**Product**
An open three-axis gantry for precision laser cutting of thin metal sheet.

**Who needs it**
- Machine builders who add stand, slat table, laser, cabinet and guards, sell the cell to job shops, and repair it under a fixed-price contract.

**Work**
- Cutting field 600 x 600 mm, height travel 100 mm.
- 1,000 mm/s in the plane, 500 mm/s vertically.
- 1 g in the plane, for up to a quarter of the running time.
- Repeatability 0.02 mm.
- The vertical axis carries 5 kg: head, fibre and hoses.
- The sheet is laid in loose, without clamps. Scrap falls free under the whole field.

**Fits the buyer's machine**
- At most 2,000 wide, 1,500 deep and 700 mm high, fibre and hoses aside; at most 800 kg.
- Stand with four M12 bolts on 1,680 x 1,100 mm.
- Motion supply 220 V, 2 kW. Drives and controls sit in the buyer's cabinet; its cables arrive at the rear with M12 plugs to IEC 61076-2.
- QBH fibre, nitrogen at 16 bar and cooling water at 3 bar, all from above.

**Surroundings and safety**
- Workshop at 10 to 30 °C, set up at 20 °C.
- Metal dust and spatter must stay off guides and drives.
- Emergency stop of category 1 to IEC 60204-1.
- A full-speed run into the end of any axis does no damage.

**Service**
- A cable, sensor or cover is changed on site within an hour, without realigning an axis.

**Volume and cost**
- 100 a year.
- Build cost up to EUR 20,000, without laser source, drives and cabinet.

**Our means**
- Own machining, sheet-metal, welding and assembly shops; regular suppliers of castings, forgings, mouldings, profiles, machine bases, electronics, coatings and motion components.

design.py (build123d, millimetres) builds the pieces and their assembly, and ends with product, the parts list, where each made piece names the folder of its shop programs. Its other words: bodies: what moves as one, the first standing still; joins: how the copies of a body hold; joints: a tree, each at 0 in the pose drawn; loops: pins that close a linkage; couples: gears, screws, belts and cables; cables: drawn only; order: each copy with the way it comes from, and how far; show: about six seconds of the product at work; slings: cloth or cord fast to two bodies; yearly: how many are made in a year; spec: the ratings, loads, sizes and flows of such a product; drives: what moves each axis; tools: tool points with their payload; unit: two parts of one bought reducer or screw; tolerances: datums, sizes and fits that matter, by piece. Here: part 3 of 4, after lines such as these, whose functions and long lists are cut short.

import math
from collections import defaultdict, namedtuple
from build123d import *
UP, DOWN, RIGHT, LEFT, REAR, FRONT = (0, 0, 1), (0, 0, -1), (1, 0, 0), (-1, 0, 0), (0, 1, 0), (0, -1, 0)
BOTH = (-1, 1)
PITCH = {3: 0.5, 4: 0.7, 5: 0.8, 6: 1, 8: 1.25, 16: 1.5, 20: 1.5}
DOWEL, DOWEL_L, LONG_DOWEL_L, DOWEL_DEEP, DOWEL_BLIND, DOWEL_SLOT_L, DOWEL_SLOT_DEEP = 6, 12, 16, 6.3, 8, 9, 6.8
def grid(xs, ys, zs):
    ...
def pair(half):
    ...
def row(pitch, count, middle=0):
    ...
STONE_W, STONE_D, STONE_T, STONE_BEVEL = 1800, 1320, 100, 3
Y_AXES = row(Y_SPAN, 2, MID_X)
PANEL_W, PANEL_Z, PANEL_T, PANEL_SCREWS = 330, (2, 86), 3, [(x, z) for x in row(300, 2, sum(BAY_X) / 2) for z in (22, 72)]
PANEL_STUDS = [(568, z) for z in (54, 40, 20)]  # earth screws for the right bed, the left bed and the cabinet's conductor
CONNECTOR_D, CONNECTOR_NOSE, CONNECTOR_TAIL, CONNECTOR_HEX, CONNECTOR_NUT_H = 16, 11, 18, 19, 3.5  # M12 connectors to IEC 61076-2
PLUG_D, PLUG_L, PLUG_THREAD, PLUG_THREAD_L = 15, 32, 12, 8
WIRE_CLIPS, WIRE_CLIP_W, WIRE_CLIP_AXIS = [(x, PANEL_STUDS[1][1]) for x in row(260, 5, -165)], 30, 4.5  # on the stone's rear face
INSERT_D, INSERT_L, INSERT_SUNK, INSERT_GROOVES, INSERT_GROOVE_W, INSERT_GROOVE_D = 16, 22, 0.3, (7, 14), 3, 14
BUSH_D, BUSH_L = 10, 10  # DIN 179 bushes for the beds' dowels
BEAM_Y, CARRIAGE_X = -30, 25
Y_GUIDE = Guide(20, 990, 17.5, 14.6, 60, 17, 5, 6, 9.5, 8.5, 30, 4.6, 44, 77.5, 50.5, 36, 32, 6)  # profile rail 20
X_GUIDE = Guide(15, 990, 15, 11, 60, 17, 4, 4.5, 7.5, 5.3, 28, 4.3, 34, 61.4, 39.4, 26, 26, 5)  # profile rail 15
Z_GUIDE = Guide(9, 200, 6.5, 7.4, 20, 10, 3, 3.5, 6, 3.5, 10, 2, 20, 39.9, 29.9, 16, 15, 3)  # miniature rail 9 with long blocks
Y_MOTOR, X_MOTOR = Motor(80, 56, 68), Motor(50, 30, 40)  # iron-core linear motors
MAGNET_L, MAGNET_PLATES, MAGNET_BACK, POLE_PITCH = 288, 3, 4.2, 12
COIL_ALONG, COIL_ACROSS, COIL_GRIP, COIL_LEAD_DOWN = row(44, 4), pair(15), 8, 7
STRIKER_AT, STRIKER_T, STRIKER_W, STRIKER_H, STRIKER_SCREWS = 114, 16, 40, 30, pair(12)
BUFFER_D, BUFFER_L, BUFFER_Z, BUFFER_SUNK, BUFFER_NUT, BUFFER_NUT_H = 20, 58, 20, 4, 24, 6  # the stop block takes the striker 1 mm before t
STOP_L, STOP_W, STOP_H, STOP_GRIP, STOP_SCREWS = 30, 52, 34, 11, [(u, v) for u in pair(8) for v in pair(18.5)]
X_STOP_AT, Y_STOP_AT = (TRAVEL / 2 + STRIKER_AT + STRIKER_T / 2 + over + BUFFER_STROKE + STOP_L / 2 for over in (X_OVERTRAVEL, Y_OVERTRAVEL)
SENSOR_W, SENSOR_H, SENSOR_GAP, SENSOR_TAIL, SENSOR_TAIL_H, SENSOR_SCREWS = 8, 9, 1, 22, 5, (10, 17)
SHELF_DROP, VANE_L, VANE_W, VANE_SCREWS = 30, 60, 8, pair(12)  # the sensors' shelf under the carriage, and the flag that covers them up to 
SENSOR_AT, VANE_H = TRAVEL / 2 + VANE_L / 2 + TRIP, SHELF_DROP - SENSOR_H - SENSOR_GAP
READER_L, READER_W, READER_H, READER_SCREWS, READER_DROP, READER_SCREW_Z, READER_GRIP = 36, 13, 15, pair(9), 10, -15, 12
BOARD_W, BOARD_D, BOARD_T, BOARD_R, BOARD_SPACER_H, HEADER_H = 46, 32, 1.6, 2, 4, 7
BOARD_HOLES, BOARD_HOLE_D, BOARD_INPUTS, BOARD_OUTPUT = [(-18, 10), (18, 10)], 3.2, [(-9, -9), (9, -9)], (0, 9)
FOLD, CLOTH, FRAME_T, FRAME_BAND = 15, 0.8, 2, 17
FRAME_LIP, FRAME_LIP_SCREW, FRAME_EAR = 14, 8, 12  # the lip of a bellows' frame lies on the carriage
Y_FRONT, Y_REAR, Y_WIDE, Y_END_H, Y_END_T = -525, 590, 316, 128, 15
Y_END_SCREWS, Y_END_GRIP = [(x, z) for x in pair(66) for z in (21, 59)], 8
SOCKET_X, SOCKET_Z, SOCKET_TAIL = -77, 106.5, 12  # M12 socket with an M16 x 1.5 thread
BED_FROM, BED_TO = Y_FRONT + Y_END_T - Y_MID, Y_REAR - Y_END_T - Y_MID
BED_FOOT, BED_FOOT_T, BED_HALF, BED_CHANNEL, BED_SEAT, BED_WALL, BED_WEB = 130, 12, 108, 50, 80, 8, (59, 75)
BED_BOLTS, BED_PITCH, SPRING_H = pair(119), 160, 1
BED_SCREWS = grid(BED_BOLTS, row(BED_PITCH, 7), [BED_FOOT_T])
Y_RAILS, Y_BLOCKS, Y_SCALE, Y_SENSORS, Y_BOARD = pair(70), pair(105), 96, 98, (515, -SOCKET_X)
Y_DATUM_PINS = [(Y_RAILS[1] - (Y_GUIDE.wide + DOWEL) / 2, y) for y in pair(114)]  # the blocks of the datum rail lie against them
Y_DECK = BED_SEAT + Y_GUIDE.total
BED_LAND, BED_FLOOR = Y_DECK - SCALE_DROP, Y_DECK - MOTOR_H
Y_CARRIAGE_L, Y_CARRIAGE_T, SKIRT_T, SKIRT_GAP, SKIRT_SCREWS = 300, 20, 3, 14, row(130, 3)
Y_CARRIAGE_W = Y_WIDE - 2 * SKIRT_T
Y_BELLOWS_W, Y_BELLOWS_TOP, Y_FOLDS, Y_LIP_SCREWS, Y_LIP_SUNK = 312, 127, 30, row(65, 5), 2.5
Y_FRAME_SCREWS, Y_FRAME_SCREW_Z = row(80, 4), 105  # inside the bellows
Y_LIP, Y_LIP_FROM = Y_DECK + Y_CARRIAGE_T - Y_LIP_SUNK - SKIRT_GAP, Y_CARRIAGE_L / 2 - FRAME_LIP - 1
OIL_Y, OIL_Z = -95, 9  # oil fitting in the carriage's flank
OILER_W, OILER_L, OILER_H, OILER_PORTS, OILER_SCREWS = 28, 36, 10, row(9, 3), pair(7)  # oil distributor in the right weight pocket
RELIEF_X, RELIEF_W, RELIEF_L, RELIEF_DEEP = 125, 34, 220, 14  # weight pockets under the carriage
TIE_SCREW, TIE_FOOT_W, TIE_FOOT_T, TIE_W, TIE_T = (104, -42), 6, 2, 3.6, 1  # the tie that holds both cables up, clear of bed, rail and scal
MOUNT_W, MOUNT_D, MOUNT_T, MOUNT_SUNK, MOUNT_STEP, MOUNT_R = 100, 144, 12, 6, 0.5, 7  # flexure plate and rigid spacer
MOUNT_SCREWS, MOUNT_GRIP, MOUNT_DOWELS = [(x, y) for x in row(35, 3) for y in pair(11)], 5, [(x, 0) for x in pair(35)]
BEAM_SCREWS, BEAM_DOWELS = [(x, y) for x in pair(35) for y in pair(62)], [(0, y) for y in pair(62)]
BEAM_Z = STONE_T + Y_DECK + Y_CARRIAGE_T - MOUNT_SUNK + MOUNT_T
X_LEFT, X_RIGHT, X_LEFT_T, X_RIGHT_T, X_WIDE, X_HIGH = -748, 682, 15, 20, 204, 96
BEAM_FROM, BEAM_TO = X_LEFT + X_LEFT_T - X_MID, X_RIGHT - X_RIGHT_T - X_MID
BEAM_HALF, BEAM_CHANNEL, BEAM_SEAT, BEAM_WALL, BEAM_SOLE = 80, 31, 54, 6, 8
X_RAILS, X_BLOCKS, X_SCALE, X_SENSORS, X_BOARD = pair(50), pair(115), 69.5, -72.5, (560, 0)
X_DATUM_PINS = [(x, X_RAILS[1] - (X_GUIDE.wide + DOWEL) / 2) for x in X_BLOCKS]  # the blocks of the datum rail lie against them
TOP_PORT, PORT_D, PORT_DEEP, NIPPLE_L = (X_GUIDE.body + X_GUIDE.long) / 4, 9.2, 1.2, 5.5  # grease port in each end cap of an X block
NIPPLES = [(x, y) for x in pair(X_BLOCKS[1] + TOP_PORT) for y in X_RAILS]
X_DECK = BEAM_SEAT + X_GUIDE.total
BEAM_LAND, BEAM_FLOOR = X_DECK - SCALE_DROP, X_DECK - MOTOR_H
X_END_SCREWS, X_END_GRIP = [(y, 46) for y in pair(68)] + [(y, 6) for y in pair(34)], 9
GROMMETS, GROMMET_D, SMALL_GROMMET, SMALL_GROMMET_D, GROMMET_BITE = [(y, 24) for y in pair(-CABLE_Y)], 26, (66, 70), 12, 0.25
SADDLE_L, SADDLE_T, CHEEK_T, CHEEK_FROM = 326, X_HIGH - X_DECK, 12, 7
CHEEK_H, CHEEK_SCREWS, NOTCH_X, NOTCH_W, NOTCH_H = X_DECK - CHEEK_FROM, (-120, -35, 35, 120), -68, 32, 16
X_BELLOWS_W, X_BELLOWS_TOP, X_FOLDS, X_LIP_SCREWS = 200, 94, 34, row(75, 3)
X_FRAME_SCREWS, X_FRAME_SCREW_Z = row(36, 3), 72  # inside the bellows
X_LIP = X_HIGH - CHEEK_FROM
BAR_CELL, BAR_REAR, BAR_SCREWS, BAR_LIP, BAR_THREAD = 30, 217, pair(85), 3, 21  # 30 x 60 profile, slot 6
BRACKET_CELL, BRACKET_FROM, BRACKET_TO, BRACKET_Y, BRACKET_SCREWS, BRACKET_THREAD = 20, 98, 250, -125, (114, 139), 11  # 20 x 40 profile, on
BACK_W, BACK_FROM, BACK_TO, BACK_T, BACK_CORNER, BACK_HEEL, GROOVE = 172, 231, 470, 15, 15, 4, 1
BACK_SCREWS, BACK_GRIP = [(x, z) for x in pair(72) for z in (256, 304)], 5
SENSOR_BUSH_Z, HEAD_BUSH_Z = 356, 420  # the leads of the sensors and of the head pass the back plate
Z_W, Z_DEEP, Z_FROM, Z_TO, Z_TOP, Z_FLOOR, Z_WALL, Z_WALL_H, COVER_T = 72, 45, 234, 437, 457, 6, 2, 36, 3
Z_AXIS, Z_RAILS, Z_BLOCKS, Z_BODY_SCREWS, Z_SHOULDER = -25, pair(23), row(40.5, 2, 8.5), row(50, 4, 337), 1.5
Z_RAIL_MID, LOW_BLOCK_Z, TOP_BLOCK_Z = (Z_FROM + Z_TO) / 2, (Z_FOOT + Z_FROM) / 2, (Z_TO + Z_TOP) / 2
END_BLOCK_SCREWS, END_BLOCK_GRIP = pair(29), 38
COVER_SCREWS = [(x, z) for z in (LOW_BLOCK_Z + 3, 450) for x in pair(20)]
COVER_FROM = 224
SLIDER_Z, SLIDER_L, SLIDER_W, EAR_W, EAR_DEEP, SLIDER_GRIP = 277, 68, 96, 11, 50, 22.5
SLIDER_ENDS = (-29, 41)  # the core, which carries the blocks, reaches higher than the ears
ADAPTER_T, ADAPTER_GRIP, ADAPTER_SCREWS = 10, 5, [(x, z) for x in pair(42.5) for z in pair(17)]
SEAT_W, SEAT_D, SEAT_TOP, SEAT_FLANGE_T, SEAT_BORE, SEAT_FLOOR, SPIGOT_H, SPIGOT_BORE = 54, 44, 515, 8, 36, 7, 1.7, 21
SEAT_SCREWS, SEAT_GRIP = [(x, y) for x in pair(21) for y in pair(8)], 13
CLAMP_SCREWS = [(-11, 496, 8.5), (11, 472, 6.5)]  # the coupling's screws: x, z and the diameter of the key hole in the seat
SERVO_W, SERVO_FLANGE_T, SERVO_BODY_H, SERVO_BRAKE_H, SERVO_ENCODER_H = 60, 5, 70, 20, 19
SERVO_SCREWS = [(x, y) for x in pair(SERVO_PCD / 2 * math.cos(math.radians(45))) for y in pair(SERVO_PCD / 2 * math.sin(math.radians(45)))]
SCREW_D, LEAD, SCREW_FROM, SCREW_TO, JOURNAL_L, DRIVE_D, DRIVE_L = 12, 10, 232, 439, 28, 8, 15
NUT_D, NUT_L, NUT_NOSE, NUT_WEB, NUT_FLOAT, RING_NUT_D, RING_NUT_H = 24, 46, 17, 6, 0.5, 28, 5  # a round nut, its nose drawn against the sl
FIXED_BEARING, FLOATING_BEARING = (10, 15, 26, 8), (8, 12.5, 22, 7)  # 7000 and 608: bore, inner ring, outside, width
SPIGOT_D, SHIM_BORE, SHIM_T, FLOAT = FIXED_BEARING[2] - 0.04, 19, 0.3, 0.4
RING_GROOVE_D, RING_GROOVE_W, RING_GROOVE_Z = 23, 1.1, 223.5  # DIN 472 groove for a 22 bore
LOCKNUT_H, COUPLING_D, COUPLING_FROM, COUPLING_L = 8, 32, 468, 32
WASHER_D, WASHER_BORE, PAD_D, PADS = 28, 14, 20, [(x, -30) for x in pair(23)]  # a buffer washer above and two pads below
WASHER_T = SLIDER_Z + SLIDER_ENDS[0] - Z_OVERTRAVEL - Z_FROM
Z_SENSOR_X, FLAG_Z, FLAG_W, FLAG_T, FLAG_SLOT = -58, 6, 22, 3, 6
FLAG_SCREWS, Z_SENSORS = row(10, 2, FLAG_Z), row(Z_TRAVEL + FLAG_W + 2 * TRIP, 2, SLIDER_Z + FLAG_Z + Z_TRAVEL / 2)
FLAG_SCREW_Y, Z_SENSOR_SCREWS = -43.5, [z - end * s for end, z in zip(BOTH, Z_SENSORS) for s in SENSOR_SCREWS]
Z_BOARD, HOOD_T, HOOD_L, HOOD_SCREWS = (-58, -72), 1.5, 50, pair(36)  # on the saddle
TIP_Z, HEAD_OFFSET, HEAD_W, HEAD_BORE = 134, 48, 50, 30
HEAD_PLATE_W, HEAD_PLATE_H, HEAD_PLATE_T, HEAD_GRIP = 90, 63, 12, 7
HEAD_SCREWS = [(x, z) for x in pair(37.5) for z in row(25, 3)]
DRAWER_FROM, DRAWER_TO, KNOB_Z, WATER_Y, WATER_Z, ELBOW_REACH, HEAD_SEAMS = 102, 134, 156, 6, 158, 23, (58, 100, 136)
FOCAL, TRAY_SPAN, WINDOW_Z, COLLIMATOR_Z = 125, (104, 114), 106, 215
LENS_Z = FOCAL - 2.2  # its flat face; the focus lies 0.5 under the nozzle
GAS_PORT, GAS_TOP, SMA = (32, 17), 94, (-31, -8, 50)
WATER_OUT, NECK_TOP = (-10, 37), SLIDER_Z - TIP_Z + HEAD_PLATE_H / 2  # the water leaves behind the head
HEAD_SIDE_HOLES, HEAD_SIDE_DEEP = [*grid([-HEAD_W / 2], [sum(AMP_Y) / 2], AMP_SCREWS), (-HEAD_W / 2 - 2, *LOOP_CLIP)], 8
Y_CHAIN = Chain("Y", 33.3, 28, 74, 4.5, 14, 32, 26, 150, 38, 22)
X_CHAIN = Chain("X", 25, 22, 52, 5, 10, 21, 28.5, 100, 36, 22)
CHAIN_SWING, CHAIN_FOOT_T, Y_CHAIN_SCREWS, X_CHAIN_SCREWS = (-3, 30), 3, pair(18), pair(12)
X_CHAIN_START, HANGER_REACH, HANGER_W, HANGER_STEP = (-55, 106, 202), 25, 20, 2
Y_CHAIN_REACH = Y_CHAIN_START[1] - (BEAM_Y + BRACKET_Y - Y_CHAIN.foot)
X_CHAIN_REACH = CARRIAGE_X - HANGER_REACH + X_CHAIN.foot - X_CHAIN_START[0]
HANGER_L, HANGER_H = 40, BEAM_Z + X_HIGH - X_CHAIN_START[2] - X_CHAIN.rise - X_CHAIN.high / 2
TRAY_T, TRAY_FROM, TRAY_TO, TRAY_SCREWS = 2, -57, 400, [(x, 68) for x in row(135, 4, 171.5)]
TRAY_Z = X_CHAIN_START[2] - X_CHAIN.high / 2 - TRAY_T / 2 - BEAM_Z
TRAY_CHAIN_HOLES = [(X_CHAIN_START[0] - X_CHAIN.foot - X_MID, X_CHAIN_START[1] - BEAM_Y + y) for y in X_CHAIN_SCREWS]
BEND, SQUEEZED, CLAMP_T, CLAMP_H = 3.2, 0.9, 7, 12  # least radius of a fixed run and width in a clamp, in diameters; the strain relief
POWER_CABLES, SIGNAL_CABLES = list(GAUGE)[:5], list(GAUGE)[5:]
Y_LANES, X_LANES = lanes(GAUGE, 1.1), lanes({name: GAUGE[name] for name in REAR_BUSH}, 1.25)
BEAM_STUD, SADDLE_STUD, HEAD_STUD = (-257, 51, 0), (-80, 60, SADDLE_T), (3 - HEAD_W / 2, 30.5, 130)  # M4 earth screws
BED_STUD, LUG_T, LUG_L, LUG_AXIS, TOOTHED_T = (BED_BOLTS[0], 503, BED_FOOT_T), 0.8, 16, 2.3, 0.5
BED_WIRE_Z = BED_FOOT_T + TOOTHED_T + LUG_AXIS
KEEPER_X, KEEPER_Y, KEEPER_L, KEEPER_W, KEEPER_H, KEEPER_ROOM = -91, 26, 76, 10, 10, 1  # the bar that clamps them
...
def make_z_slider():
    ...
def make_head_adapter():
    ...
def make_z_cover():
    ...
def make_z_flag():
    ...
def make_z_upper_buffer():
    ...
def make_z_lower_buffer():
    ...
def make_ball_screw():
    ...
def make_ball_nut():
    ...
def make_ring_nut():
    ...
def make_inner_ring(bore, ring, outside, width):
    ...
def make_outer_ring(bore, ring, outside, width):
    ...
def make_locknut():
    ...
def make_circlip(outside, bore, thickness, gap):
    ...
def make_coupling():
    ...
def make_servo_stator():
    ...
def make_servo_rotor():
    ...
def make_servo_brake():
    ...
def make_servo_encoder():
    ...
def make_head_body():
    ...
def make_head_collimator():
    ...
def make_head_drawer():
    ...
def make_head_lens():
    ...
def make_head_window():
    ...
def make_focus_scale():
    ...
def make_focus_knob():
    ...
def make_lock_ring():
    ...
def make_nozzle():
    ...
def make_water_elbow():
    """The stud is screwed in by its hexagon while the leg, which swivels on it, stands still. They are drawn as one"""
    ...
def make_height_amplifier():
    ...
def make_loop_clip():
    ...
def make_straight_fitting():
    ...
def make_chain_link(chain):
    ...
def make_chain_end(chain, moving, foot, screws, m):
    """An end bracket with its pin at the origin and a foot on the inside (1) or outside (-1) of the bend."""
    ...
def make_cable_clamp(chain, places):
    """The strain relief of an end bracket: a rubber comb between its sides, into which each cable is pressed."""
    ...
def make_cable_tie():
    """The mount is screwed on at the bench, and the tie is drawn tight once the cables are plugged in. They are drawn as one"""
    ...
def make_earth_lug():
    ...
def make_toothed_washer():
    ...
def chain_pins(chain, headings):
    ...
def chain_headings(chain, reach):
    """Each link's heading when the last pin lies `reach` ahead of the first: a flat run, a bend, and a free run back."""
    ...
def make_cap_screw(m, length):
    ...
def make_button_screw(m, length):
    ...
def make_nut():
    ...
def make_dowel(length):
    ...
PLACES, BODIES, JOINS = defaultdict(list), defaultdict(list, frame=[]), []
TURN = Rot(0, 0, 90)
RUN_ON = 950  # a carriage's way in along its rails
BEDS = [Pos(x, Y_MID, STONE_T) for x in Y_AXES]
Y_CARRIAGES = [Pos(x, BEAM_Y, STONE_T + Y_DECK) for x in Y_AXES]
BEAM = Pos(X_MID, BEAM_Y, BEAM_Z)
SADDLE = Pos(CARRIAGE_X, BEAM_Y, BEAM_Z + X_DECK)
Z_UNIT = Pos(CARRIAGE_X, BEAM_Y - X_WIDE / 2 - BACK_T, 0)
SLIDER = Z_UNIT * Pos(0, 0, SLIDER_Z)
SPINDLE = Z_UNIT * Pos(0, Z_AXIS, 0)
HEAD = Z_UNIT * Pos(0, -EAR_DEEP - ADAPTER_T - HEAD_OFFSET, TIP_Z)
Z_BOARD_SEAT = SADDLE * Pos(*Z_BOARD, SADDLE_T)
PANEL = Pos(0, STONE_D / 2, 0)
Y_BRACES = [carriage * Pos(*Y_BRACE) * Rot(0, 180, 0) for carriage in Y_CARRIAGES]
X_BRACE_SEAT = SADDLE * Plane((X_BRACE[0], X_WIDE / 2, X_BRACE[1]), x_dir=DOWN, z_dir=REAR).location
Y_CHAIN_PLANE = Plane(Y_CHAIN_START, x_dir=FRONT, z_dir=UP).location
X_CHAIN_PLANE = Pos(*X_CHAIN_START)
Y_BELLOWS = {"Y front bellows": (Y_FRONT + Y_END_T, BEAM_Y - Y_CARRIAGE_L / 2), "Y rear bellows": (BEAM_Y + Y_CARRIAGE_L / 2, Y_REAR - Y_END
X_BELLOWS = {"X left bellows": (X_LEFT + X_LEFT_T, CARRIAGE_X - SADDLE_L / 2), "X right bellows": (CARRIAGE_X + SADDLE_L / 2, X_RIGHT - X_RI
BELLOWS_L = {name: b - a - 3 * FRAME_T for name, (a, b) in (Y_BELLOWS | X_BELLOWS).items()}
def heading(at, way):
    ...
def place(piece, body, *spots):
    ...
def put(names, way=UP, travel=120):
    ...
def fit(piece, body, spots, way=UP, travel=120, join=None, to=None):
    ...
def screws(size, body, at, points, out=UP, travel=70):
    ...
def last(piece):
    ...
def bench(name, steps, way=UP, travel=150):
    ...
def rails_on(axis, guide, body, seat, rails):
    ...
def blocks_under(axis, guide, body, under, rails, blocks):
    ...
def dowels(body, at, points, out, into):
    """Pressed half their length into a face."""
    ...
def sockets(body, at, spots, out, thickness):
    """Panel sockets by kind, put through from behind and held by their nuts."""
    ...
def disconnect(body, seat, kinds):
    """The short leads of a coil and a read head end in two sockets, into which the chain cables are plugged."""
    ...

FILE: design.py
def junction_board(body, seat):
    return [fit("Board spacer", body, [seat * Pos(x, y, 0) for x, y in BOARD_HOLES]),
            fit("Junction board", body, seat * Pos(0, 0, BOARD_SPACER_H)),
            screws("Cap screw M3x10", body, seat, level(BOARD_HOLES, BOARD_SPACER_H + BOARD_T))]


def earth_stud(body, seat, *turns):
    """A toothed washer bites through the anodising and keeps the lug from turning."""
    lugs = [fit("Earth lug", body, seat * Pos(0, 0, TOOTHED_T + k * LUG_T) * Rot(0, 0, turn), heading(seat, UP), 40) for k, turn in enumerate(turns)]
    return [fit("Toothed lock washer", body, seat, heading(seat, UP), 40), *lugs,
            screws("Earth screw M4x10", body, seat, [(0, 0, TOOTHED_T + len(turns) * LUG_T)], travel=40)]


def limits(body, shelf, v, board):
    return [fit("Limit sensor", body, [shelf * Pos(end * SENSOR_AT, v, 0) * Rot(0, 0, 90 - 90 * end) for end in BOTH]),
            screws("Cap screw M3x10", body, shelf, level(sensor_spots(v), SENSOR_TAIL_H)), *junction_board(body, board * Rot(0, 0, -90))]


def magnets(axis, motor, body, floor, plates):
    places = [row(MAGNET_L, MAGNET_PLATES)[k] for k in plates]
    return [fit(f"{axis} magnet plate", body, [floor * Pos(u, 0, 0) for u in places]),
            screws("Thread lock screw M5x12", body, floor, [(at + u, v, MAGNET_BACK) for at in places for u, v in magnet_spots(motor, 1)])]


def end_stops(body, floor, stop_at):
    steps = []
    for end in (floor * Pos(stop_at, 0, 0), floor * Rot(0, 0, 180) * Pos(stop_at, 0, 0)):
        steps += bench(f"stop {len(PLACES['Stop block']) + 1}", [
            fit("Stop block", body, end), fit("Buffer", body, end * facing([(BUFFER_SUNK - STOP_L / 2, 0, BUFFER_Z)], LEFT)[0], heading(end, RIGHT)),
            screws("Buffer nut", body, end, [(STOP_L / 2, 0, BUFFER_Z)], RIGHT)])
    return steps + [screws("Cap screw M6x20", body, floor, level(stop_spots(stop_at), STOP_GRIP))]


def mover(axis, body, under, scale, sensors):
    """What hangs under a carriage: coil, strikers, limit flag and the read head, whose screws face the nearer cover."""
    reader = under * Pos(0, scale, 0) * Rot(0, 0, 180 * (scale < 0))
    return [fit(f"{axis} motor coil", body, under, DOWN),
            fit("Striker", body, [under * Pos(u, 0, 0) for u in pair(STRIKER_AT)], DOWN),
            screws("Cap screw M5x16", body, under, level(COIL_SPOTS + STRIKER_SPOTS, COIL_GRIP)),
            fit("Limit flag", body, under * Pos(0, sensors, 0), DOWN), screws("Cap screw M3x10", body, under, grid(VANE_SCREWS, [sensors], [5])),
            fit("Read head holder", body, reader, DOWN), screws("Cap screw M3x10", body, reader, grid(READER_SCREWS, [0], [5])),
            fit("Encoder read head", body, reader * Pos(0, 0, -READER_DROP), DOWN),
            screws("Cap screw M3x16", body, reader, grid(READER_SCREWS, [READER_GRIP - READER_W / 2], [READER_SCREW_Z]), REAR)]


def base_steps():
    stone, spots = "Granite base-1", lambda names: upright([PANEL_SPOTS[name] for name in names if name != "earth"], 0)
    stud = lambda spot, y, out: PANEL * Plane((spot[0], y, spot[1]), x_dir=RIGHT, z_dir=out).location
    return [{"put": place("Granite base", "frame", Pos())},
            fit("Insert", "frame", [Pos(x, y, z - INSERT_SUNK) for x, y, z in INSERT_HOLES], join="glue", to=stone),
            fit("Insert", "frame", [PANEL * spot for spot in facing(upright(PANEL_SCREWS, -INSERT_SUNK), REAR)], REAR, join="glue", to=stone),
            fit("Dowel bush", "frame", [Pos(x, y, z - INSERT_SUNK - BUSH_L) for x, y, z in BUSH_HOLES], join="glue", to=stone),  # one jig holds all four while the epoxy sets
            *[fit("Bed dowel", "frame", spot, join="press", to=f"Dowel bush-{k + 1}") for k, spot in enumerate(PLACES["Dowel bush"])],
            *bench("base connector", [
                fit("Connector plate", "frame", PANEL * Plane.XZ.offset(-PANEL_T).location),
                *earth_stud("frame", stud(PANEL_SPOTS["earth"], 0, FRONT), -45),
                *[step for spot in PANEL_STUDS for step in earth_stud("frame", stud(spot, PANEL_T, REAR), 90)],
                *sockets("frame", PANEL, {"Power": spots(POWER_CABLES), "Signal": spots(SIGNAL_CABLES)}, REAR, PANEL_T)], REAR),
            screws("Button screw M8x16", "frame", PANEL, upright(PANEL_SCREWS, PANEL_T), REAR),
            fit("Wire clip", "frame", [stud(spot, 0, REAR) for spot in WIRE_CLIPS], REAR, join="glue", to=stone)]

def y_axis_steps(side):
    """The carriage runs onto its rails from the end where a magnet plate is still left off, so its blocks carry the coil before the magnets pull (2 kN).
    The screws of the second rail's blocks are tightened after the first stroke."""
    bed, carriage = BEDS[side], Y_CARRIAGES[side]
    mount, mount_name = carriage * Pos(0, 0, Y_CARRIAGE_T - MOUNT_SUNK), ("Flexure plate", "Rigid spacer")[side]
    floor, shelf, sprung = bed * Pos(0, 0, BED_FLOOR) * TURN, bed * Pos(0, 0, Y_DECK - SHELF_DROP) * TURN, [spot for spot in BED_SCREWS if spot[1]]
    steps = [fit("Y bed", "frame", bed), fit("Disc spring", "frame", [bed * Pos(spot) for spot in sprung]),
             screws("Cap screw M8x25", "frame", bed, [(x, y, z + SPRING_H * bool(y)) for x, y, z in BED_SCREWS], travel=120),
             fit("Encoder scale", "frame", bed * Pos(Y_SCALE, 0, BED_LAND) * TURN, join="glue", to=last("Y bed")),
             *rails_on("Y", Y_GUIDE, "frame", bed * Pos(0, 0, BED_SEAT) * TURN, Y_RAILS), *magnets("Y", Y_MOTOR, "frame", floor, (0, 1)),
             *earth_stud("frame", bed * Pos(BED_STUD), 0)]
    steps += bench(f"Y{side + 1} carriage", [
        fit("Y carriage", "gantry", carriage), dowels("gantry", carriage, level(across(STRIKER_PINS) + Y_DATUM_PINS, 0), DOWN, last("Y carriage")),
        blocks_under("Y", Y_GUIDE, "gantry", carriage * TURN, Y_RAILS, Y_BLOCKS),
        screws("Cap screw M5x16", "gantry", carriage * TURN, level(block_spots(Y_GUIDE, Y_BLOCKS, Y_RAILS), 11)),
        *mover("Y", "gantry", carriage * TURN, -Y_SCALE, Y_SENSORS),
        fit("Oil distributor", "gantry", carriage * Pos(RELIEF_X, 0, RELIEF_DEEP), DOWN),
        screws("Cap screw M3x10", "gantry", carriage, grid([RELIEF_X], OILER_SCREWS, [RELIEF_DEEP - OILER_H / 2]), DOWN),
        fit("Cable tie", "gantry", carriage * Pos(*TIE_SCREW), DOWN), screws("Thread lock screw M3x8", "gantry", carriage, [(*TIE_SCREW, -TIE_FOOT_T)], DOWN),
        *disconnect("gantry", Y_BRACES[side], ("Signal", "Power")),
        fit("Left skirt", "gantry", carriage * Plane.YZ.offset(-Y_WIDE / 2).location, LEFT),
        fit("Right skirt", "gantry", carriage * Plane.YZ.offset(Y_CARRIAGE_W / 2).location, RIGHT),
        *[screws("Thread lock screw M4x10", "gantry", carriage, grid([s * Y_WIDE / 2], SKIRT_SCREWS, [Y_CARRIAGE_T / 2]), (s, 0, 0)) for s in BOTH],
        screws("Oil fitting", "gantry", carriage, [(Y_WIDE / 2, OIL_Y, OIL_Z)], RIGHT)], REAR, RUN_ON)
    steps += [*magnets("Y", Y_MOTOR, "frame", floor, (2,)), *end_stops("frame", floor, Y_STOP_AT), *limits("frame", shelf, Y_SENSORS, shelf * Pos(*Y_BOARD))]
    for name, end in (("Y front plate", bed * Pos(0, BED_FROM, 0)), ("Y rear plate", bed * Pos(0, BED_TO, 0) * Rot(0, 0, 180))):
        steps += [fit(name, "frame", end, heading(end, FRONT)), screws("Cap screw M6x20", "frame", end, upright(Y_END_SCREWS, -Y_END_GRIP), FRONT)]
    steps += [screws("Sensor socket", "frame", bed, [(SOCKET_X, BED_TO + Y_END_T, SOCKET_Z)], REAR),
              fit("Small cable bush", "frame", bed * facing([(BED_STUD[0], BED_TO + Y_END_T, BED_WIRE_Z)], REAR)[0], REAR, 40, join="press", to=last("Y rear plate"))]
    return steps + [
        fit("Dowel", "gantry", [mount * Pos(x, y, -DOWEL_L / 2) for x, y in MOUNT_DOWELS]),
        fit(mount_name, "gantry", mount), screws("Cap screw M6x16", "gantry", mount, level(MOUNT_SCREWS, MOUNT_GRIP))]


def x_axis_steps():
    """The saddle runs on as the Y carriages do."""
    bar, floor = SADDLE * Pos(0, 0, SADDLE_T + BAR_CELL), BEAM * Pos(0, 0, BEAM_FLOOR)
    nuts = [*BAR_SCREWS, *[X_CHAIN_START[1] - BEAM_Y + y for y in X_CHAIN_SCREWS]]
    steps = [fit("Dowel", "gantry", [BEAM * Pos(x, y, -DOWEL_L / 2) for x, y in SOLE_DOWELS]),
             *bench("beam", [fit("Beam", "gantry", BEAM), fit("Chain tray", "gantry", BEAM, DOWN),
                             screws("Thread lock screw M4x10", "gantry", BEAM, level(TRAY_SCREWS, -TRAY_T), DOWN),
                             *earth_stud("gantry", BEAM * Pos(BEAM_STUD) * Rot(0, 180, 0), 90, 0)]),
             screws("Cap screw M8x16", "gantry", BEAM, [(x0 + x, y, BEAM_SOLE) for x0 in MOUNTS for x, y in BEAM_SCREWS]),
             fit("Encoder scale", "gantry", BEAM * Pos(0, X_SCALE, BEAM_LAND), join="glue", to="Beam-1"),
             *rails_on("X", X_GUIDE, "gantry", BEAM * Pos(0, 0, BEAM_SEAT), X_RAILS), *magnets("X", X_MOTOR, "gantry", floor, (1, 2))]
    steps += bench("saddle", [
        fit("X saddle", "carriage", SADDLE), dowels("carriage", SADDLE, level(STRIKER_PINS + X_DATUM_PINS, 0), DOWN, "X saddle-1"),
        fit("Port seal", "carriage", [SADDLE * Pos(x, y, -PORT_DEEP / 2) for x, y in NIPPLES], DOWN), blocks_under("X", X_GUIDE, "carriage", SADDLE, X_RAILS, X_BLOCKS),
        screws("Cap screw M4x12", "carriage", SADDLE, level(block_spots(X_GUIDE, X_BLOCKS, X_RAILS), 8)), screws("Grease nipple", "carriage", SADDLE, level(NIPPLES, SADDLE_T)),
        *mover("X", "carriage", SADDLE, X_SCALE, X_SENSORS), fit("Support bar", "carriage", bar),
        fit("Slot nut", "carriage", [bar * Pos(0, y, BAR_LIP - BAR_CELL) * Rot(0, 180, 0) for y in nuts], REAR, 330),
        screws("Cap screw M5x20", "carriage", SADDLE, grid([0], BAR_SCREWS, [SADDLE_T - 12]), DOWN)], LEFT, RUN_ON)
    steps += [*magnets("X", X_MOTOR, "gantry", floor, (0,)), *end_stops("gantry", floor, X_STOP_AT), *limits("gantry", BEAM * Pos(0, 0, X_DECK - SHELF_DROP), X_SENSORS, floor * Pos(*X_BOARD))]
    for name, end in (("Left end plate", BEAM * Pos(BEAM_FROM, 0, 0) * Rot(0, 0, 180)), ("Right end plate", BEAM * Pos(BEAM_TO, 0, 0))):
        steps += [fit(name, "gantry", end, heading(end, RIGHT)), screws("Cap screw M5x20", "gantry", end, [(X_END_GRIP, y, z) for y, z in X_END_SCREWS], RIGHT)]
    for name, spots in (("Cable bush", GROMMETS), ("Small cable bush", [SMALL_GROMMET])):
        steps += [fit(name, "gantry", [BEAM * s for s in facing([(BEAM_TO + X_RIGHT_T, y, z) for y, z in spots], RIGHT)], RIGHT, join="press", to="Right end plate-1")]
    return steps + [
        fit("X rear plate", "carriage", SADDLE * Pos(0, (X_WIDE - CHEEK_T) / 2, 0), REAR),
        *bench("back plate", [fit("Z back plate", "carriage", Z_UNIT), fit("X front plate", "carriage", SADDLE * Pos(0, (CHEEK_T - X_WIDE) / 2, 0), REAR),
                              screws("Cap screw M6x14", "carriage", Z_UNIT, upright(BACK_SCREWS, BACK_T + BACK_GRIP), REAR)], FRONT),
        screws("Cap screw M5x16", "carriage", SADDLE, grid(CHEEK_SCREWS, row(X_WIDE - CHEEK_T, 2), [COIL_GRIP])),
        screws("Cap screw M8x25", "carriage", Z_UNIT, grid([0], [BACK_T - 6.5], BAR_CORES), FRONT),
        *[fit(name, "carriage", Z_UNIT * facing([(Z_SENSOR_X, y, z)], out)[0], out, 40, join="press", to="Z back plate-1")
          for name, y, z, out in (("Cable bush", BACK_T, SENSOR_BUSH_Z, REAR), ("Small cable bush", -GROOVE, HEAD_BUSH_Z, FRONT))],
        *disconnect("carriage", X_BRACE_SEAT, ("Power", "Signal")),
        *junction_board("carriage", Z_BOARD_SEAT), fit("Board hood", "carriage", Z_BOARD_SEAT * TURN),
        screws("Thread lock screw M3x8", "carriage", Z_BOARD_SEAT, grid(HOOD_SCREWS, [0], [HOOD_T])),
        *earth_stud("carriage", SADDLE * Pos(SADDLE_STUD), 180, 0),
        fit("Cable clamp bar", "carriage", SADDLE * Pos(0, 0, SADDLE_T)), screws("Cap screw M4x20", "carriage", SADDLE, level(KEEPER_SCREWS, SADDLE_T + KEEPER_H))]


def z_axis_steps():
    on_axis = lambda z: SPINDLE * Pos(0, 0, z)
    bearing = lambda kind, z, way: put(place(f"{kind} bearing outer ring", "carriage", on_axis(z)) + place(f"{kind} bearing inner ring", "spindle", on_axis(z)), way)
    nut, face = on_axis(SLIDER_Z + SLIDER_ENDS[1] - NUT_WEB), -EAR_DEEP - ADAPTER_T
    rail_seat = Z_UNIT * Plane((0, -Z_FLOOR, Z_RAIL_MID), x_dir=UP, z_dir=FRONT).location
    steps = [fit("Z body", "carriage", Z_UNIT, FRONT), screws("Thread lock screw M5x12", "carriage", Z_UNIT, grid([0], [-Z_FLOOR], Z_BODY_SCREWS), FRONT),
             *rails_on("Z", Z_GUIDE, "carriage", rail_seat, Z_RAILS),
             fit("Z rail block", "slider", [rail_seat * Pos(SLIDER_Z - Z_RAIL_MID + u, v, 0) for v in Z_RAILS for u in Z_BLOCKS], UP, Z_GUIDE.length + 50),
             dowels("carriage", Z_UNIT, grid([0], [0], (LOW_BLOCK_Z, TOP_BLOCK_Z)), FRONT, "Z back plate-1")]
    steps += bench("screw drive", [
        {"put": place("Ball screw", "spindle", on_axis(SCREW_FROM)) + place("Ball nut", "slider", nut)},
        fit("Z slider", "slider", SLIDER, travel=250), fit("Ring nut", "slider", nut * Pos(0, 0, NUT_WEB), travel=180),
        fit("Z upper buffer", "carriage", on_axis(Z_TO - WASHER_T), join="glue", to="Z top housing-1"),
        fit("Z top housing", "carriage", Z_UNIT),
        *[bearing("Fixed", SCREW_TO + k * FIXED_BEARING[3], UP) for k in (0, 1)],
        fit("Locknut", "spindle", on_axis(SCREW_TO + 2 * FIXED_BEARING[3])),
        fit("Bearing shim", "carriage", on_axis(SCREW_TO + 2 * FIXED_BEARING[3])),
        fit("Motor seat", "carriage", on_axis(Z_TOP)), screws("Cap screw M4x20", "carriage", SPINDLE, level(SEAT_SCREWS, Z_TOP - SEAT_GRIP), DOWN, 40),
        fit("Z lower buffer", "carriage", [Z_UNIT * Pos(x, y, Z_FROM) for x, y in PADS], DOWN, join="glue", to="Z bottom housing-1"),
        fit("Z bottom housing", "carriage", Z_UNIT, DOWN), bearing("Floating", SCREW_FROM - FLOATING_BEARING[3], DOWN),
        fit("Shaft circlip", "spindle", on_axis(SCREW_FROM - FLOATING_BEARING[3] - 0.8), DOWN), fit("Bore circlip", "carriage", on_axis(RING_GROOVE_Z), DOWN)], FRONT)
    JOINS.extend([["Coupling-1", "Ball screw-1", "clamp"], ["Coupling-1", "Z motor rotor-1", "clamp"]])
    return steps + [
        screws("Cap screw M6x50", "carriage", Z_UNIT, grid(END_BLOCK_SCREWS, [-END_BLOCK_GRIP], (LOW_BLOCK_Z, TOP_BLOCK_Z)), FRONT),
        screws("Cap screw M3x25", "slider", SLIDER, [(x, -Z_FLOOR - Z_GUIDE.total - SLIDER_GRIP, z) for z, x in block_spots(Z_GUIDE, Z_BLOCKS, Z_RAILS)], FRONT),
        fit("Coupling", "spindle", on_axis(COUPLING_FROM)),
        put(place("Z motor stator", "carriage", on_axis(SEAT_TOP)) + place("Z motor rotor", "spindle", on_axis(SEAT_TOP))
            + place("Z motor brake", "carriage", on_axis(SEAT_TOP + SERVO_BODY_H)) + place("Z motor encoder", "carriage", on_axis(SEAT_TOP + SERVO_BODY_H + SERVO_BRAKE_H))),
        screws("Cap screw M4x12", "carriage", SPINDLE, level(SERVO_SCREWS, SEAT_TOP + SERVO_FLANGE_T), travel=130),
        screws("Cap screw M3x10", "spindle", SPINDLE, [(x, -4, z) for x, z, _ in CLAMP_SCREWS], FRONT),
        fit("Z cover", "carriage", Z_UNIT * Pos(0, -Z_DEEP, COVER_FROM) * Rot(90, 0, 0), FRONT),
        screws("Thread lock screw M3x8", "carriage", Z_UNIT, upright(COVER_SCREWS, -Z_DEEP - COVER_T), FRONT),
        fit("Limit sensor", "carriage", [Z_UNIT * Plane((Z_SENSOR_X, -GROOVE, z), x_dir=(0, 0, -end), z_dir=FRONT).location for end, z in zip(BOTH, Z_SENSORS)], FRONT),
        screws("Cap screw M3x10", "carriage", Z_UNIT, grid([Z_SENSOR_X], [-GROOVE - SENSOR_TAIL_H], Z_SENSOR_SCREWS), FRONT),
        fit("Z flag", "slider", SLIDER, FRONT), screws("Thread lock screw M3x8", "slider", SLIDER, grid([-SLIDER_W / 2 - FLAG_T], [FLAG_SCREW_Y], FLAG_SCREWS), LEFT),
        fit("Head adapter", "slider", SLIDER * Pos(0, -EAR_DEEP, 0), FRONT),
        screws("Cap screw M4x12", "slider", SLIDER, upright(ADAPTER_SCREWS, -EAR_DEEP - ADAPTER_GRIP), FRONT),
        put(head_parts(), FRONT), screws("Cap screw M5x16", "slider", SLIDER, upright(HEAD_SCREWS, face - HEAD_GRIP), FRONT),
        fit("Water elbow", "slider", HEAD * Pos(HEAD_W / 2, WATER_Y, WATER_Z), RIGHT), fit("Water fitting", "slider", HEAD * Pos(*WATER_OUT, NECK_TOP), travel=170),
        fit("Gas fitting", "slider", HEAD * Pos(*GAS_PORT, GAS_TOP), travel=12), *earth_stud("slider", HEAD * Plane(HEAD_STUD, x_dir=FRONT, z_dir=LEFT).location, 0),
        fit("Height amplifier", "slider", HEAD, LEFT), screws("Cap screw M3x10", "slider", HEAD * Pos(-4, 0, 0), HEAD_SIDE_HOLES[:2], LEFT),
        fit("Loop clip", "slider", HEAD, LEFT), screws("Thread lock screw M3x8", "slider", HEAD * Pos(-2, 0, 0), HEAD_SIDE_HOLES[2:], LEFT)]


def head_parts():
    heights = [("Head body", 0), ("Head collimator", 0), ("Window drawer", 0), ("Focus scale", 0), ("Head lens", COLLIMATOR_Z), ("Head lens", LENS_Z),
               ("Head window", WINDOW_Z), ("Lock ring", 15), ("Ceramic ring", 10), ("Nozzle", 0)]
    knob = place("Focus knob", "slider", HEAD * facing([(HEAD_W / 2, -15, KNOB_Z)], RIGHT)[0])
    return [place(name, "slider", HEAD * Pos(0, 0, z))[0] for name, z in heights] + knob


def chain_bodies(chain, fixed):
    return [fixed] + [f"{chain.name} link {k + 1}" for k in range(chain.links)]


def link_steps(chain, at, reach, fixed, moving):
    headings = chain_headings(chain, reach)
    spots = [at * Pos(x, 0, z) * Rot(0, -a, 0) for (x, z), a in zip(chain_pins(chain, headings), headings + [180])]
    names = place(f"{chain.name} chain fixed end", fixed, at)
    for body, spot in zip(chain_bodies(chain, fixed)[1:], spots):
        names += place(f"{chain.name} chain link", body, spot)
    names += place(f"{chain.name} chain moving end", moving, spots[-1])
    clamps = [fit(f"{chain.name} cable clamp", body, end * Pos(way * (chain.mount - CLAMP_T / 2), 0, 0), heading(at, LEFT), 20)
              for body, end, way in ((fixed, at, -1), (moving, spots[-1], 1))]
    return [{"put": [name], "in_place": "threaded"} for name in names] + clamps  # a chain comes linked up and is laid in as one


def chain_steps():
    bracket = Y_CARRIAGES[1] * Pos(0, BRACKET_Y, Y_CARRIAGE_T + BRACKET_CELL / 2)
    hanger = Pos(CARRIAGE_X, X_CHAIN_START[1], BEAM_Z + X_HIGH)
    return [fit("Chain bracket", "gantry", bracket), screws("Button screw M5x30", "gantry", bracket, grid(BRACKET_SCREWS, [0], [BRACKET_CELL / 2])),
            *link_steps(Y_CHAIN, Y_CHAIN_PLANE, Y_CHAIN_REACH, "frame", "gantry"),
            screws("Button screw M8x16", "frame", Pos(0, 0, CHAIN_FOOT_T), Y_CHAIN_HOLES),
            screws("Thread lock screw M5x12", "gantry", bracket, grid(BRACKET_CHAIN_HOLES, [0], [BRACKET_CELL / 2 + CHAIN_FOOT_T])),
            fit("Chain hanger", "carriage", hanger, DOWN, 40), screws("Cap screw M5x20", "carriage", hanger, grid([0], X_CHAIN_SCREWS, [-12]), DOWN, 40),
            *link_steps(X_CHAIN, X_CHAIN_PLANE, X_CHAIN_REACH, "gantry", "carriage"),
            screws("Thread lock screw M5x12", "carriage", hanger, grid([-HANGER_REACH], X_CHAIN_SCREWS, [-HANGER_H - CHAIN_FOOT_T]), DOWN, 40),
            screws("Thread lock screw M5x12", "gantry", BEAM, level(TRAY_CHAIN_HOLES, TRAY_Z + TRAY_T / 2 + CHAIN_FOOT_T)),
            screws("Nut M5", "gantry", BEAM, level(TRAY_CHAIN_HOLES, TRAY_Z - TRAY_T / 2), DOWN, 30)]


SLINGS = []


def bellows_steps(axis, spans, line, fixed, moving, ears, lip, lip_screws):
    """A bellows is bonded to both frames beforehand. Pushed together, it is screwed to the end plate from inside, then drawn out to the carriage."""
    steps = []
    for (name, span), way, holes in zip(spans.items(), (1, -1), lip_screws):
        at_plate, at_carriage = span[::way]
        face, end = line * Plane((at_plate, 0, 0), x_dir=(0, way, 0), z_dir=(way, 0, 0)).location, line * Pos(at_carriage, 0, 0) * Rot(0, 0, 90 + 90 * way)
        steps += [fit(f"{axis} bellows frame", fixed, face), screws("Thread lock screw M4x10", fixed, face, level(ears, FRAME_T), travel=15),
                  *bench(f"cover {len(SLINGS) + 1}", [fit(name, moving, line * Pos(span[0] + FRAME_T * (1 if way > 0 else 2), 0, 0)),
                                                      fit(f"{axis} carriage frame", moving, end, heading(end, LEFT))]),
                  screws("Frame screw M4x10", moving, end, grid([-FRAME_LIP_SCREW], holes, [lip + FRAME_T]))]
        JOINS.extend([last(name), last(f"{axis} {frame} frame"), "glue"] for frame in ("bellows", "carriage"))
        SLINGS.append([last(name), fixed, moving])
    return steps


ORDER = base_steps() + y_axis_steps(1) + y_axis_steps(0) + x_axis_steps() + z_axis_steps()
for axis_x, front_screws in zip(Y_AXES, (Y_LIP_SCREWS, Y_LIP_SCREWS[:-1])):  # the hole under the chain bracket stays empty
    ORDER += bellows_steps("Y", Y_BELLOWS, Pos(axis_x, 0, STONE_T + SKIRT_GAP) * TURN, "frame", "gantry",
                           [(u, Y_FRAME_SCREW_Z - SKIRT_GAP) for u in Y_FRAME_SCREWS], Y_LIP, (front_screws, Y_LIP_SCREWS))
ORDER += chain_steps() + bellows_steps("X", X_BELLOWS, Pos(0, BEAM_Y, BEAM_Z + CHEEK_FROM), "gantry", "carriage",
                                       [(u, X_FRAME_SCREW_Z - CHEEK_FROM) for u in X_FRAME_SCREWS], X_LIP, (X_LIP_SCREWS, X_LIP_SCREWS))


def copies(piece, part):
    return [spot * part for spot in PLACES[piece]]


if __name__ == "__main__":
    assembly = Compound(children=[
        *copies("Granite base", make_granite_base()),  # Granite base
        *copies("Insert", make_insert()),  # Insert
        *copies("Connector plate", make_connector_plate()),  # Connector plate
        *copies("Power connector", make_panel_socket(pins=True)),  # Power connector
        *copies("Signal connector", make_panel_socket(pins=False)),  # Signal connector
        *copies("Connector nut", make_thin_nut(CONNECTOR_HEX, CONNECTOR_D, CONNECTOR_NUT_H)),  # Connector nut
        *copies("Power plug", make_plug(pins=False)),  # Power plug
        *copies("Signal plug", make_plug(pins=True)),  # Signal plug
        *copies("Socket bracket", make_socket_bracket()),  # Socket bracket
        *copies("Wire clip", make_wire_clip()),  # Wire clip
        *copies("Dowel bush", make_ring(BUSH_D, DOWEL, BUSH_L)),  # Dowel bush
        *copies("Bed dowel", make_dowel(LONG_DOWEL_L)),  # Bed dowel
        *copies("Disc spring", make_disc_spring()),  # Disc spring
        *copies("Y bed", make_y_bed()),  # Y bed
        *copies("Y front plate", make_y_front_plate()),  # Y front plate
        *copies("Y rear plate", make_y_rear_plate()),  # Y rear plate
        *copies("Sensor socket", make_sensor_socket()),  # Sensor socket
        *copies("Y rail", make_rail(Y_GUIDE)),  # Y rail
        *copies("Y rail block", make_rail_block(Y_GUIDE)),  # Y rail block
        *copies("Y magnet plate", make_magnet_plate(Y_MOTOR)),  # Y magnet plate
        *copies("Y motor coil", make_coil(Y_MOTOR)),  # Y motor coil
        *copies("Y carriage", make_y_carriage()),  # Y carriage
        *copies("Left skirt", make_left_skirt()),  # Left skirt
        *copies("Right skirt", make_right_skirt()),  # Right skirt
        *copies("Oil fitting", make_oil_fitting()),  # Oil fitting
        *copies("Oil distributor", make_oil_distributor()),  # Oil distributor
        *copies("Encoder scale", make_scale()),  # Encoder scale
        *copies("Encoder read head", make_read_head()),  # Encoder read head
        *copies("Read head holder", make_read_head_holder()),  # Read head holder
        *copies("Limit sensor", make_limit_sensor()),  # Limit sensor
        *copies("Stop block", make_stop_block()),  # Stop block
        *copies("Buffer", make_buffer()),  # Buffer
        *copies("Buffer nut", make_thin_nut(BUFFER_NUT, BUFFER_D, BUFFER_NUT_H)),  # Buffer nut
        *copies("Limit flag", make_limit_flag()),  # Limit flag
        *copies("Striker", make_striker()),  # Striker
        *copies("Junction board", make_junction_board()),  # Junction board
        *copies("Board spacer", make_ring(6, 3.2, BOARD_SPACER_H)),  # Board spacer
        *copies("Board hood", make_board_hood()),  # Board hood
        *copies("Flexure plate", make_flexure_plate()),  # Flexure plate
        *copies("Rigid spacer", make_rigid_spacer()),  # Rigid spacer
        *copies("Beam", make_beam()),  # Beam
        *copies("Left end plate", make_left_end_plate()),  # Left end plate
        *copies("Right end plate", make_right_end_plate()),  # Right end plate
        *copies("Cable bush", make_grommet(GROMMET_D)),  # Cable bush
        *copies("Small cable bush", make_grommet(SMALL_GROMMET_D)),  # Small cable bush
        *copies("X rail", make_rail(X_GUIDE)),  # X rail
        *copies("X rail block", make_rail_block(X_GUIDE)),  # X rail block
        *copies("X magnet plate", make_magnet_plate(X_MOTOR)),  # X magnet plate
        *copies("X motor coil", make_coil(X_MOTOR)),  # X motor coil
        *copies("X saddle", make_x_saddle()),  # X saddle
        *copies("Grease nipple", make_grease_nipple()),  # Grease nipple
        *copies("Port seal", make_port_seal()),  # Port seal
        *copies("X front plate", make_x_front_plate()),  # X front plate
        *copies("X rear plate", make_x_rear_plate()),  # X rear plate
        *copies("Support bar", make_support_bar()),  # Support bar
        *copies("Slot nut", make_slot_nut()),  # Slot nut
        *copies("Z back plate", make_z_back_plate()),  # Z back plate
        *copies("Z body", make_z_body()),  # Z body
        *copies("Z rail", make_rail(Z_GUIDE)),  # Z rail
        *copies("Z rail block", make_rail_block(Z_GUIDE)),  # Z rail block
        *copies("Z top housing", make_z_top_housing()),  # Z top housing
        *copies("Z bottom housing", make_z_bottom_housing()),  # Z bottom housing
        *copies("Z upper buffer", make_z_upper_buffer()),  # Z upper buffer
        *copies("Z lower buffer", make_z_lower_buffer()),  # Z lower buffer
        *copies("Ball screw", make_ball_screw()),  # Ball screw
        *copies("Ball nut", make_ball_nut()),  # Ball nut
        *copies("Ring nut", make_ring_nut()),  # Ring nut
        *copies("Fixed bearing inner ring", make_inner_ring(*FIXED_BEARING)),  # Fixed bearing inner ring
        *copies("Fixed bearing outer ring", make_outer_ring(*FIXED_BEARING)),  # Fixed bearing outer ring
        *copies("Floating bearing inner ring", make_inner_ring(*FLOATING_BEARING)),  # Floating bearing inner ring
        *copies("Floating bearing outer ring", make_outer_ring(*FLOATING_BEARING)),  # Floating bearing outer ring
        *copies("Locknut", make_locknut()),  # Locknut
        *copies("Bearing shim", make_ring(SPIGOT_D, SHIM_BORE, SHIM_T)),  # Bearing shim
        *copies("Shaft circlip", make_circlip(11, 7.6, 0.8, 1.4)),  # Shaft circlip
        *copies("Bore circlip", make_circlip(RING_GROOVE_D, 18.5, 1, 6)),  # Bore circlip
        *copies("Coupling", make_coupling()),  # Coupling
        *copies("Motor seat", make_motor_seat()),  # Motor seat
        *copies("Z motor stator", make_servo_stator()),  # Z motor stator
        *copies("Z motor rotor", make_servo_rotor()),  # Z motor rotor
        *copies("Z motor brake", make_servo_brake()),  # Z motor brake
        *copies("Z motor encoder", make_servo_encoder()),  # Z motor encoder
        *copies("Z slider", make_z_slider()),  # Z slider
        *copies("Z cover", make_z_cover()),  # Z cover
        *copies("Z flag", make_z_flag()),  # Z flag
        *copies("Head adapter", make_head_adapter()),  # Head adapter
        *copies("Head body", make_head_body()),  # Head body
        *copies("Head collimator", make_head_collimator()),  # Head collimator
        *copies("Window drawer", make_head_drawer()),  # Window drawer
        *copies("Head lens", make_head_lens()),  # Head lens
        *copies("Head window", make_head_window()),  # Head window
        *copies("Focus scale", make_focus_scale()),  # Focus scale
        *copies("Focus knob", make_focus_knob()),  # Focus knob
        *copies("Lock ring", make_lock_ring()),  # Lock ring
        *copies("Ceramic ring", make_ring(20, 8, 5)),  # Ceramic ring

        *copies("Nozzle", make_nozzle()),  # Nozzle
        *copies("Water elbow", make_water_elbow()),  # Water elbow
        *copies("Water fitting", make_straight_fitting()),  # Water fitting
        *copies("Gas fitting", make_straight_fitting()),  # Gas fitting
        *copies("Height amplifier", make_height_amplifier()),  # Height amplifier
        *copies("Loop clip", make_loop_clip()),  # Loop clip
        *copies("Y bellows frame", make_y_bellows_frame()),  # Y bellows frame
        *copies("X bellows frame", make_x_bellows_frame()),  # X bellows frame
        *copies("Y carriage frame", make_y_carriage_frame()),  # Y carriage frame
        *copies("X carriage frame", make_x_carriage_frame()),  # X carriage frame
        *copies("Y front bellows", make_y_bellows(BELLOWS_L["Y front bellows"])),  # Y front bellows
        *copies("Y rear bellows", make_y_bellows(BELLOWS_L["Y rear bellows"])),  # Y rear bellows
        *copies("X left bellows", make_x_bellows(BELLOWS_L["X left bellows"])),  # X left bellows
        *copies("X right bellows", make_x_bellows(BELLOWS_L["X right bellows"])),  # X right bellows
        *copies("Chain bracket", make_chain_bracket()),  # Chain bracket
        *copies("Chain hanger", make_chain_hanger()),  # Chain hanger
        *copies("Chain tray", make_chain_tray()),  # Chain tray
        *copies("Y chain link", make_chain_link(Y_CHAIN)),  # Y chain link
        *copies("Y chain fixed end", make_chain_end(Y_CHAIN, False, -1, Y_CHAIN_SCREWS, 8)),  # Y chain fixed end
        *copies("Y chain moving end", make_chain_end(Y_CHAIN, True, 1, Y_CHAIN_SCREWS, 5)),  # Y chain moving end
        *copies("X chain link", make_chain_link(X_CHAIN)),  # X chain link
        *copies("X chain fixed end", make_chain_end(X_CHAIN, False, -1, X_CHAIN_SCREWS, 5)),  # X chain fixed end
        *copies("X chain moving end", make_chain_end(X_CHAIN, True, -1, X_CHAIN_SCREWS, 5)),  # X chain moving end
        *copies("Y cable clamp", make_cable_clamp(Y_CHAIN, Y_LANES)),  # Y cable clamp
        *copies("X cable clamp", make_cable_clamp(X_CHAIN, X_LANES)),  # X cable clamp
        *copies("Cable clamp bar", make_cable_clamp_bar()),  # Cable clamp bar
        *copies("Cable tie", make_cable_tie()),  # Cable tie
        *copies("Earth lug", make_earth_lug()),  # Earth lug
        *copies("Toothed lock washer", make_toothed_washer()),  # Toothed lock washer
        *copies("Earth screw M4x10", make_button_screw(4, 10)),  # Earth screw M4x10
        *copies("Dowel", make_dowel(DOWEL_L)),  # Dowel
        *copies("Nut M5", make_nut()),  # Nut M5
        *copies("Cap screw M3x8", make_cap_screw(3, 8)),  # Cap screw M3x8
        *copies("Cap screw M3x10", make_cap_screw(3, 10)),  # Cap screw M3x10
        *copies("Cap screw M3x16", make_cap_screw(3, 16)),  # Cap screw M3x16
        *copies("Cap screw M3x25", make_cap_screw(3, 25)),  # Cap screw M3x25
        *copies("Cap screw M4x12", make_cap_screw(4, 12)),  # Cap screw M4x12
        *copies("Cap screw M4x20", make_cap_screw(4, 20)),  # Cap screw M4x20
        *copies("Cap screw M5x16", make_cap_screw(5, 16)),  # Cap screw M5x16
        *copies("Cap screw M5x20", make_cap_screw(5, 20)),  # Cap screw M5x20
        *copies("Cap screw M6x14", make_cap_screw(6, 14)),  # Cap screw M6x14
        *copies("Cap screw M6x16", make_cap_screw(6, 16)),  # Cap screw M6x16
        *copies("Cap screw M6x20", make_cap_screw(6, 20)),  # Cap screw M6x20
        *copies("Cap screw M6x50", make_cap_screw(6, 50)),  # Cap screw M6x50
        *copies("Cap screw M8x16", make_cap_screw(8, 16)),  # Cap screw M8x16
        *copies("Cap screw M8x25", make_cap_screw(8, 25)),  # Cap screw M8x25
        *copies("Thread lock screw M3x8", make_button_screw(3, 8)),  # Thread lock screw M3x8
        *copies("Thread lock screw M4x10", make_button_screw(4, 10)),  # Thread lock screw M4x10
        *copies("Frame screw M4x10", make_button_screw(4, 10)),  # Frame screw M4x10
        *copies("Thread lock screw M5x12", make_button_screw(5, 12)),  # Thread lock screw M5x12
        *copies("Button screw M5x30", make_button_screw(5, 30)),  # Button screw M5x30
        *copies("Button screw M8x16", make_button_screw(8, 16)),  # Button screw M8x16
    ])


# ================================================================ pieces
AL, PROFILE, SHEET_AL, SHEET_STEEL, HARD_PLATE = "aluminium 6061-T6", "aluminium 6063-T6", "aluminium 5052-H32", "steel DC01", "wear steel 450 HB"
BLACK, GREY, SILVER, POWDER = "#1c1c1e anodised aluminium", "#3c3a3c paint", "anodised aluminium", "black paint"
MADE = {
    (AL, BLACK): ["Y front plate", "Y rear plate", "Y carriage", "Left end plate", "Right end plate", "X saddle", "X front plate", "X rear plate",
                  "Z back plate", "Head adapter", "Stop block", "Striker", "Read head holder", "Cable clamp bar", "Z bottom housing"],
    (AL, SILVER): ["Z top housing", "Motor seat", "Z slider", "Chain hanger"],
    (PROFILE, BLACK): ["Y bed", "Beam"],
    (PROFILE, SILVER): ["Z body", "Support bar", "Chain bracket"],
    (SHEET_AL, BLACK): ["Left skirt", "Right skirt", "Chain tray", "Board hood"],
    (SHEET_AL, SILVER): ["Z cover"],
    (SHEET_STEEL, POWDER): ["Y bellows frame", "X bellows frame", "Y carriage frame", "X carriage frame"],
    (SHEET_STEEL, "zinc steel"): ["Connector plate", "Z flag", "Socket bracket"],
    ("mild steel S235", "zinc steel"): ["Limit flag"],
    (HARD_PLATE, "blackened steel"): ["Flexure plate", "Rigid spacer"],  # sold hardened, yield 1200 MPa: the necks see 580, and would warp in a quench
    ("stainless steel 303", "stainless steel"): ["Insert"],
    ("rubber NBR", "black rubber"): ["Z upper buffer", "Z lower buffer"],
    ("FR4", "green plastic"): ["Junction board"],
}


def bought(name, material, finish, grams, *threads):
    return {"bought": name, "material": material, "finish": finish, "grams": grams} | ({"threads": list(threads)} if threads else {})


def thread(male, d, pitch, start, end):
    on_axis = lambda p: list(p) if isinstance(p, tuple) else [0, 0, p]
    return {"male": male, "d": d, "pitch": pitch, "from": on_axis(start), "to": on_axis(end)}


def guide_pieces(axis, guide, name, rail_grams, block_grams):
    holes = [thread(False, guide.screw, PITCH[guide.screw], (x, y, guide.total), (x, y, guide.total - guide.thread)) for x, y in block_spots(guide, [0], [0])]
    return {f"{axis} rail": bought(name, "bearing steel", "ground steel", rail_grams), f"{axis} rail block": bought(name, "bearing steel", "ground steel", block_grams, *holes)}


def motor_pieces(axis, name, plate_grams, coil_grams):
    holes = [thread(False, 5, PITCH[5], (x, y, 0), (x, y, -10)) for x, y in COIL_SPOTS]
    return {f"{axis} magnet plate": bought(name, "steel", "nickel", plate_grams), f"{axis} motor coil": bought(name, "steel", "black plastic", coil_grams, *holes)}


def connector_pieces(kind, rating, panel, plug):
    mate = lambda gender, z, way: thread(gender == "male", PLUG_THREAD, 1, z, z + way * (PLUG_THREAD_L if gender == "male" else -PLUG_THREAD_L - 1))
    return {f"{kind} connector": bought(f"circular connector {rating}, {panel}, panel, rear mount M16x1.5", "brass", "nickel", 22,
                                        thread(True, CONNECTOR_D, PITCH[CONNECTOR_D], 0, CONNECTOR_NOSE), mate(panel, CONNECTOR_NOSE, 1)),
            f"{kind} plug": bought(f"circular connector plug {rating}, {plug}, moulded on its cable", "TPU", "black plastic", 14, mate(plug, 0, -1))}


def chain_pieces(chain, grams):
    name = f"drag chain {chain.wide} x {chain.high}, pitch {chain.pitch}, crossbars that snap open, with end brackets and strain relief combs"
    return ({f"{chain.name} chain {part}": bought(name, "PA6-GF30", "#3a3a3c plastic", grams) for part in ("link", "fixed end", "moving end")}
            | {f"{chain.name} cable clamp": bought(name, "TPE", "black rubber", 3)})


SERVO = "AC servo motor 220 V 400 W, 1.27 N m, peak 3.8 N m, 3000 rpm, flange 60, with 17-bit encoder and 24 V brake 1.3 N m"
BALL_SCREW = "ball screw and nut 12 x 10, thread 207 long, 3.8 kN, round nut with nose M17x1 and lubricant reservoir"
CUTTING_HEAD = "fibre laser cutting head, QBH, F100 and F125, with capacitive height sensor and drawer for a 30 x 6 window"
BRIGHT_SCREWS = ("M3x", "M6x20", "Earth", "Frame")
PIECES = {
    **{name: {"folder": name.lower().replace(" ", "_"), "material": material, "finish": finish} for (material, finish), names in MADE.items() for name in names},
    **{name: {"bought": ("ISO4762 " if name.startswith("Cap") else "ISO7380 ") + name.split()[-1], "finish": "zinc steel" if any(word in name for word in BRIGHT_SCREWS) else "blackened steel"}
       for name in PLACES if " screw M" in name},  # thread lock screws carry a patch to DIN 267-28, and the others but for the earth screws take liquid lock
    "Granite base": bought("precision granite plate 1800 x 1320 x 100, grade 00, cut and drilled by the stone works", "granite", "#26282a granite", 520000),
    **connector_pieces("Power", "M12 M, 5 pins and leading earth, 630 V, 8 A", panel="male", plug="female"),  # the half that the drive feeds is finger-safe when it is pulled
    **connector_pieces("Signal", "M12 A, 12 pins, shielded, 30 V, 1.5 A", panel="female", plug="male"),
    "Connector nut": bought("hex lock nut M16x1.5", "brass", "nickel", 4, thread(False, CONNECTOR_D, PITCH[CONNECTOR_D], 0, CONNECTOR_NUT_H)),
    "Wire clip": bought("self-adhesive cable clip 30 x 30 for 4 mm", "PA6", "black plastic", 1),
    "Loop clip": bought("twin cable clip for 3 mm, with a foot for M3", "PA6", "black plastic", 0.5),
    "Cable tie": bought("releasable cable tie 3.6 wide, on a screw mount for M3", "PA6", "black plastic", 0.6),
    "Dowel bush": bought("drill bush DIN 179 A 6 x 10 x 10", "steel", "ground steel", 4),
    "Bed dowel": {"bought": f"ISO2338 {DOWEL}x{LONG_DOWEL_L}"},
    "Disc spring": bought("disc spring DIN 2093 A, 16 x 8.2 x 0.9, 1010 N", "spring steel", "blackened steel", 1),
    "Grease nipple": bought("grease nipple M6, DIN 3405 A, funnel type", "steel", "blackened steel", 2, thread(True, 6, PITCH[6], 0, -NIPPLE_L)),
    "Port seal": {"bought": "ORING 6x1.5", "material": "rubber NBR"},
    "Ring nut": bought("slotted locknut KM3, M17x1, DIN 981, set with thread lock", "steel", "blackened steel", 13,
                       thread(False, NUT_NOSE, 1, 0, RING_NUT_H)),  # tightened to 20 N m, again after the run-in, and then locked with wicking anaerobic thread lock
    "Height amplifier": bought("preamplifier for the capacitive height sensor, 5 V, SMA input, keyed plug", "aluminium", "black paint", 30),
    "Sensor socket": bought("screw-in panel connector M12 A, 5 pins, 60 V, 4 A, thread M16x1.5, hexagon 19", "brass", "nickel", 18, thread(True, 16, PITCH[16], 0, -SOCKET_TAIL)),
    **guide_pieces("Y", Y_GUIDE, "profile rail and carriage 20, standard, 990 long, 17.8 kN", 2080, 300),
    **guide_pieces("X", X_GUIDE, "profile rail and carriage 15, standard, 990 long, 11.4 kN", 1360, 180),
    **guide_pieces("Z", Z_GUIDE, "profile rail and carriage miniature 9, long, 200 long, 2.55 kN, with lubricant reservoir", 76, 26),  # static 4.02 kN; peak thrust at the nozzle asks 2.2
    **motor_pieces("Y", "iron-core linear motor 220 V, 200 N, peak 600 N, with thermistor", 1150, 2300),
    **motor_pieces("X", "iron-core linear motor 220 V, 120 N, peak 350 N, with thermistor", 680, 1300),
    "Encoder scale": bought("optical linear encoder 5 V, 0.5 um, with self-adhesive tape scale and reference mark", "stainless steel", "gold", 12),
    "Encoder read head": bought("optical linear encoder 5 V, 0.5 um, with self-adhesive tape scale and reference mark", "aluminium", "dark grey paint", 15),
    "Limit sensor": bought("inductive proximity sensor 24 V, PNP, normally closed, 8 wide, 2.5 mm on steel", "PBT", "orange plastic", 4),
    "Buffer": bought("hydraulic shock absorber M20x1.5, self-compensating, stroke 13, 30 J a stroke", "steel", "blackened steel", 120, thread(True, BUFFER_D, PITCH[BUFFER_D], 0, 6 - BUFFER_L)),
    "Buffer nut": bought("hex lock nut M20x1.5", "steel", "blackened steel", 10, thread(False, BUFFER_D, PITCH[BUFFER_D], 0, BUFFER_NUT_H)),
    "Oil fitting": bought("oil fitting M6 with check valve", "brass", "brass", 16, thread(True, 6, PITCH[6], 0, -12)),
    "Oil distributor": bought("oil metering distributor, four outlets for 3 mm tube", "aluminium", SILVER, 22),
    "Earth lug": bought("crimp ring terminal M4 for 2.5 to 4 mm2", "copper", "tin", 1),
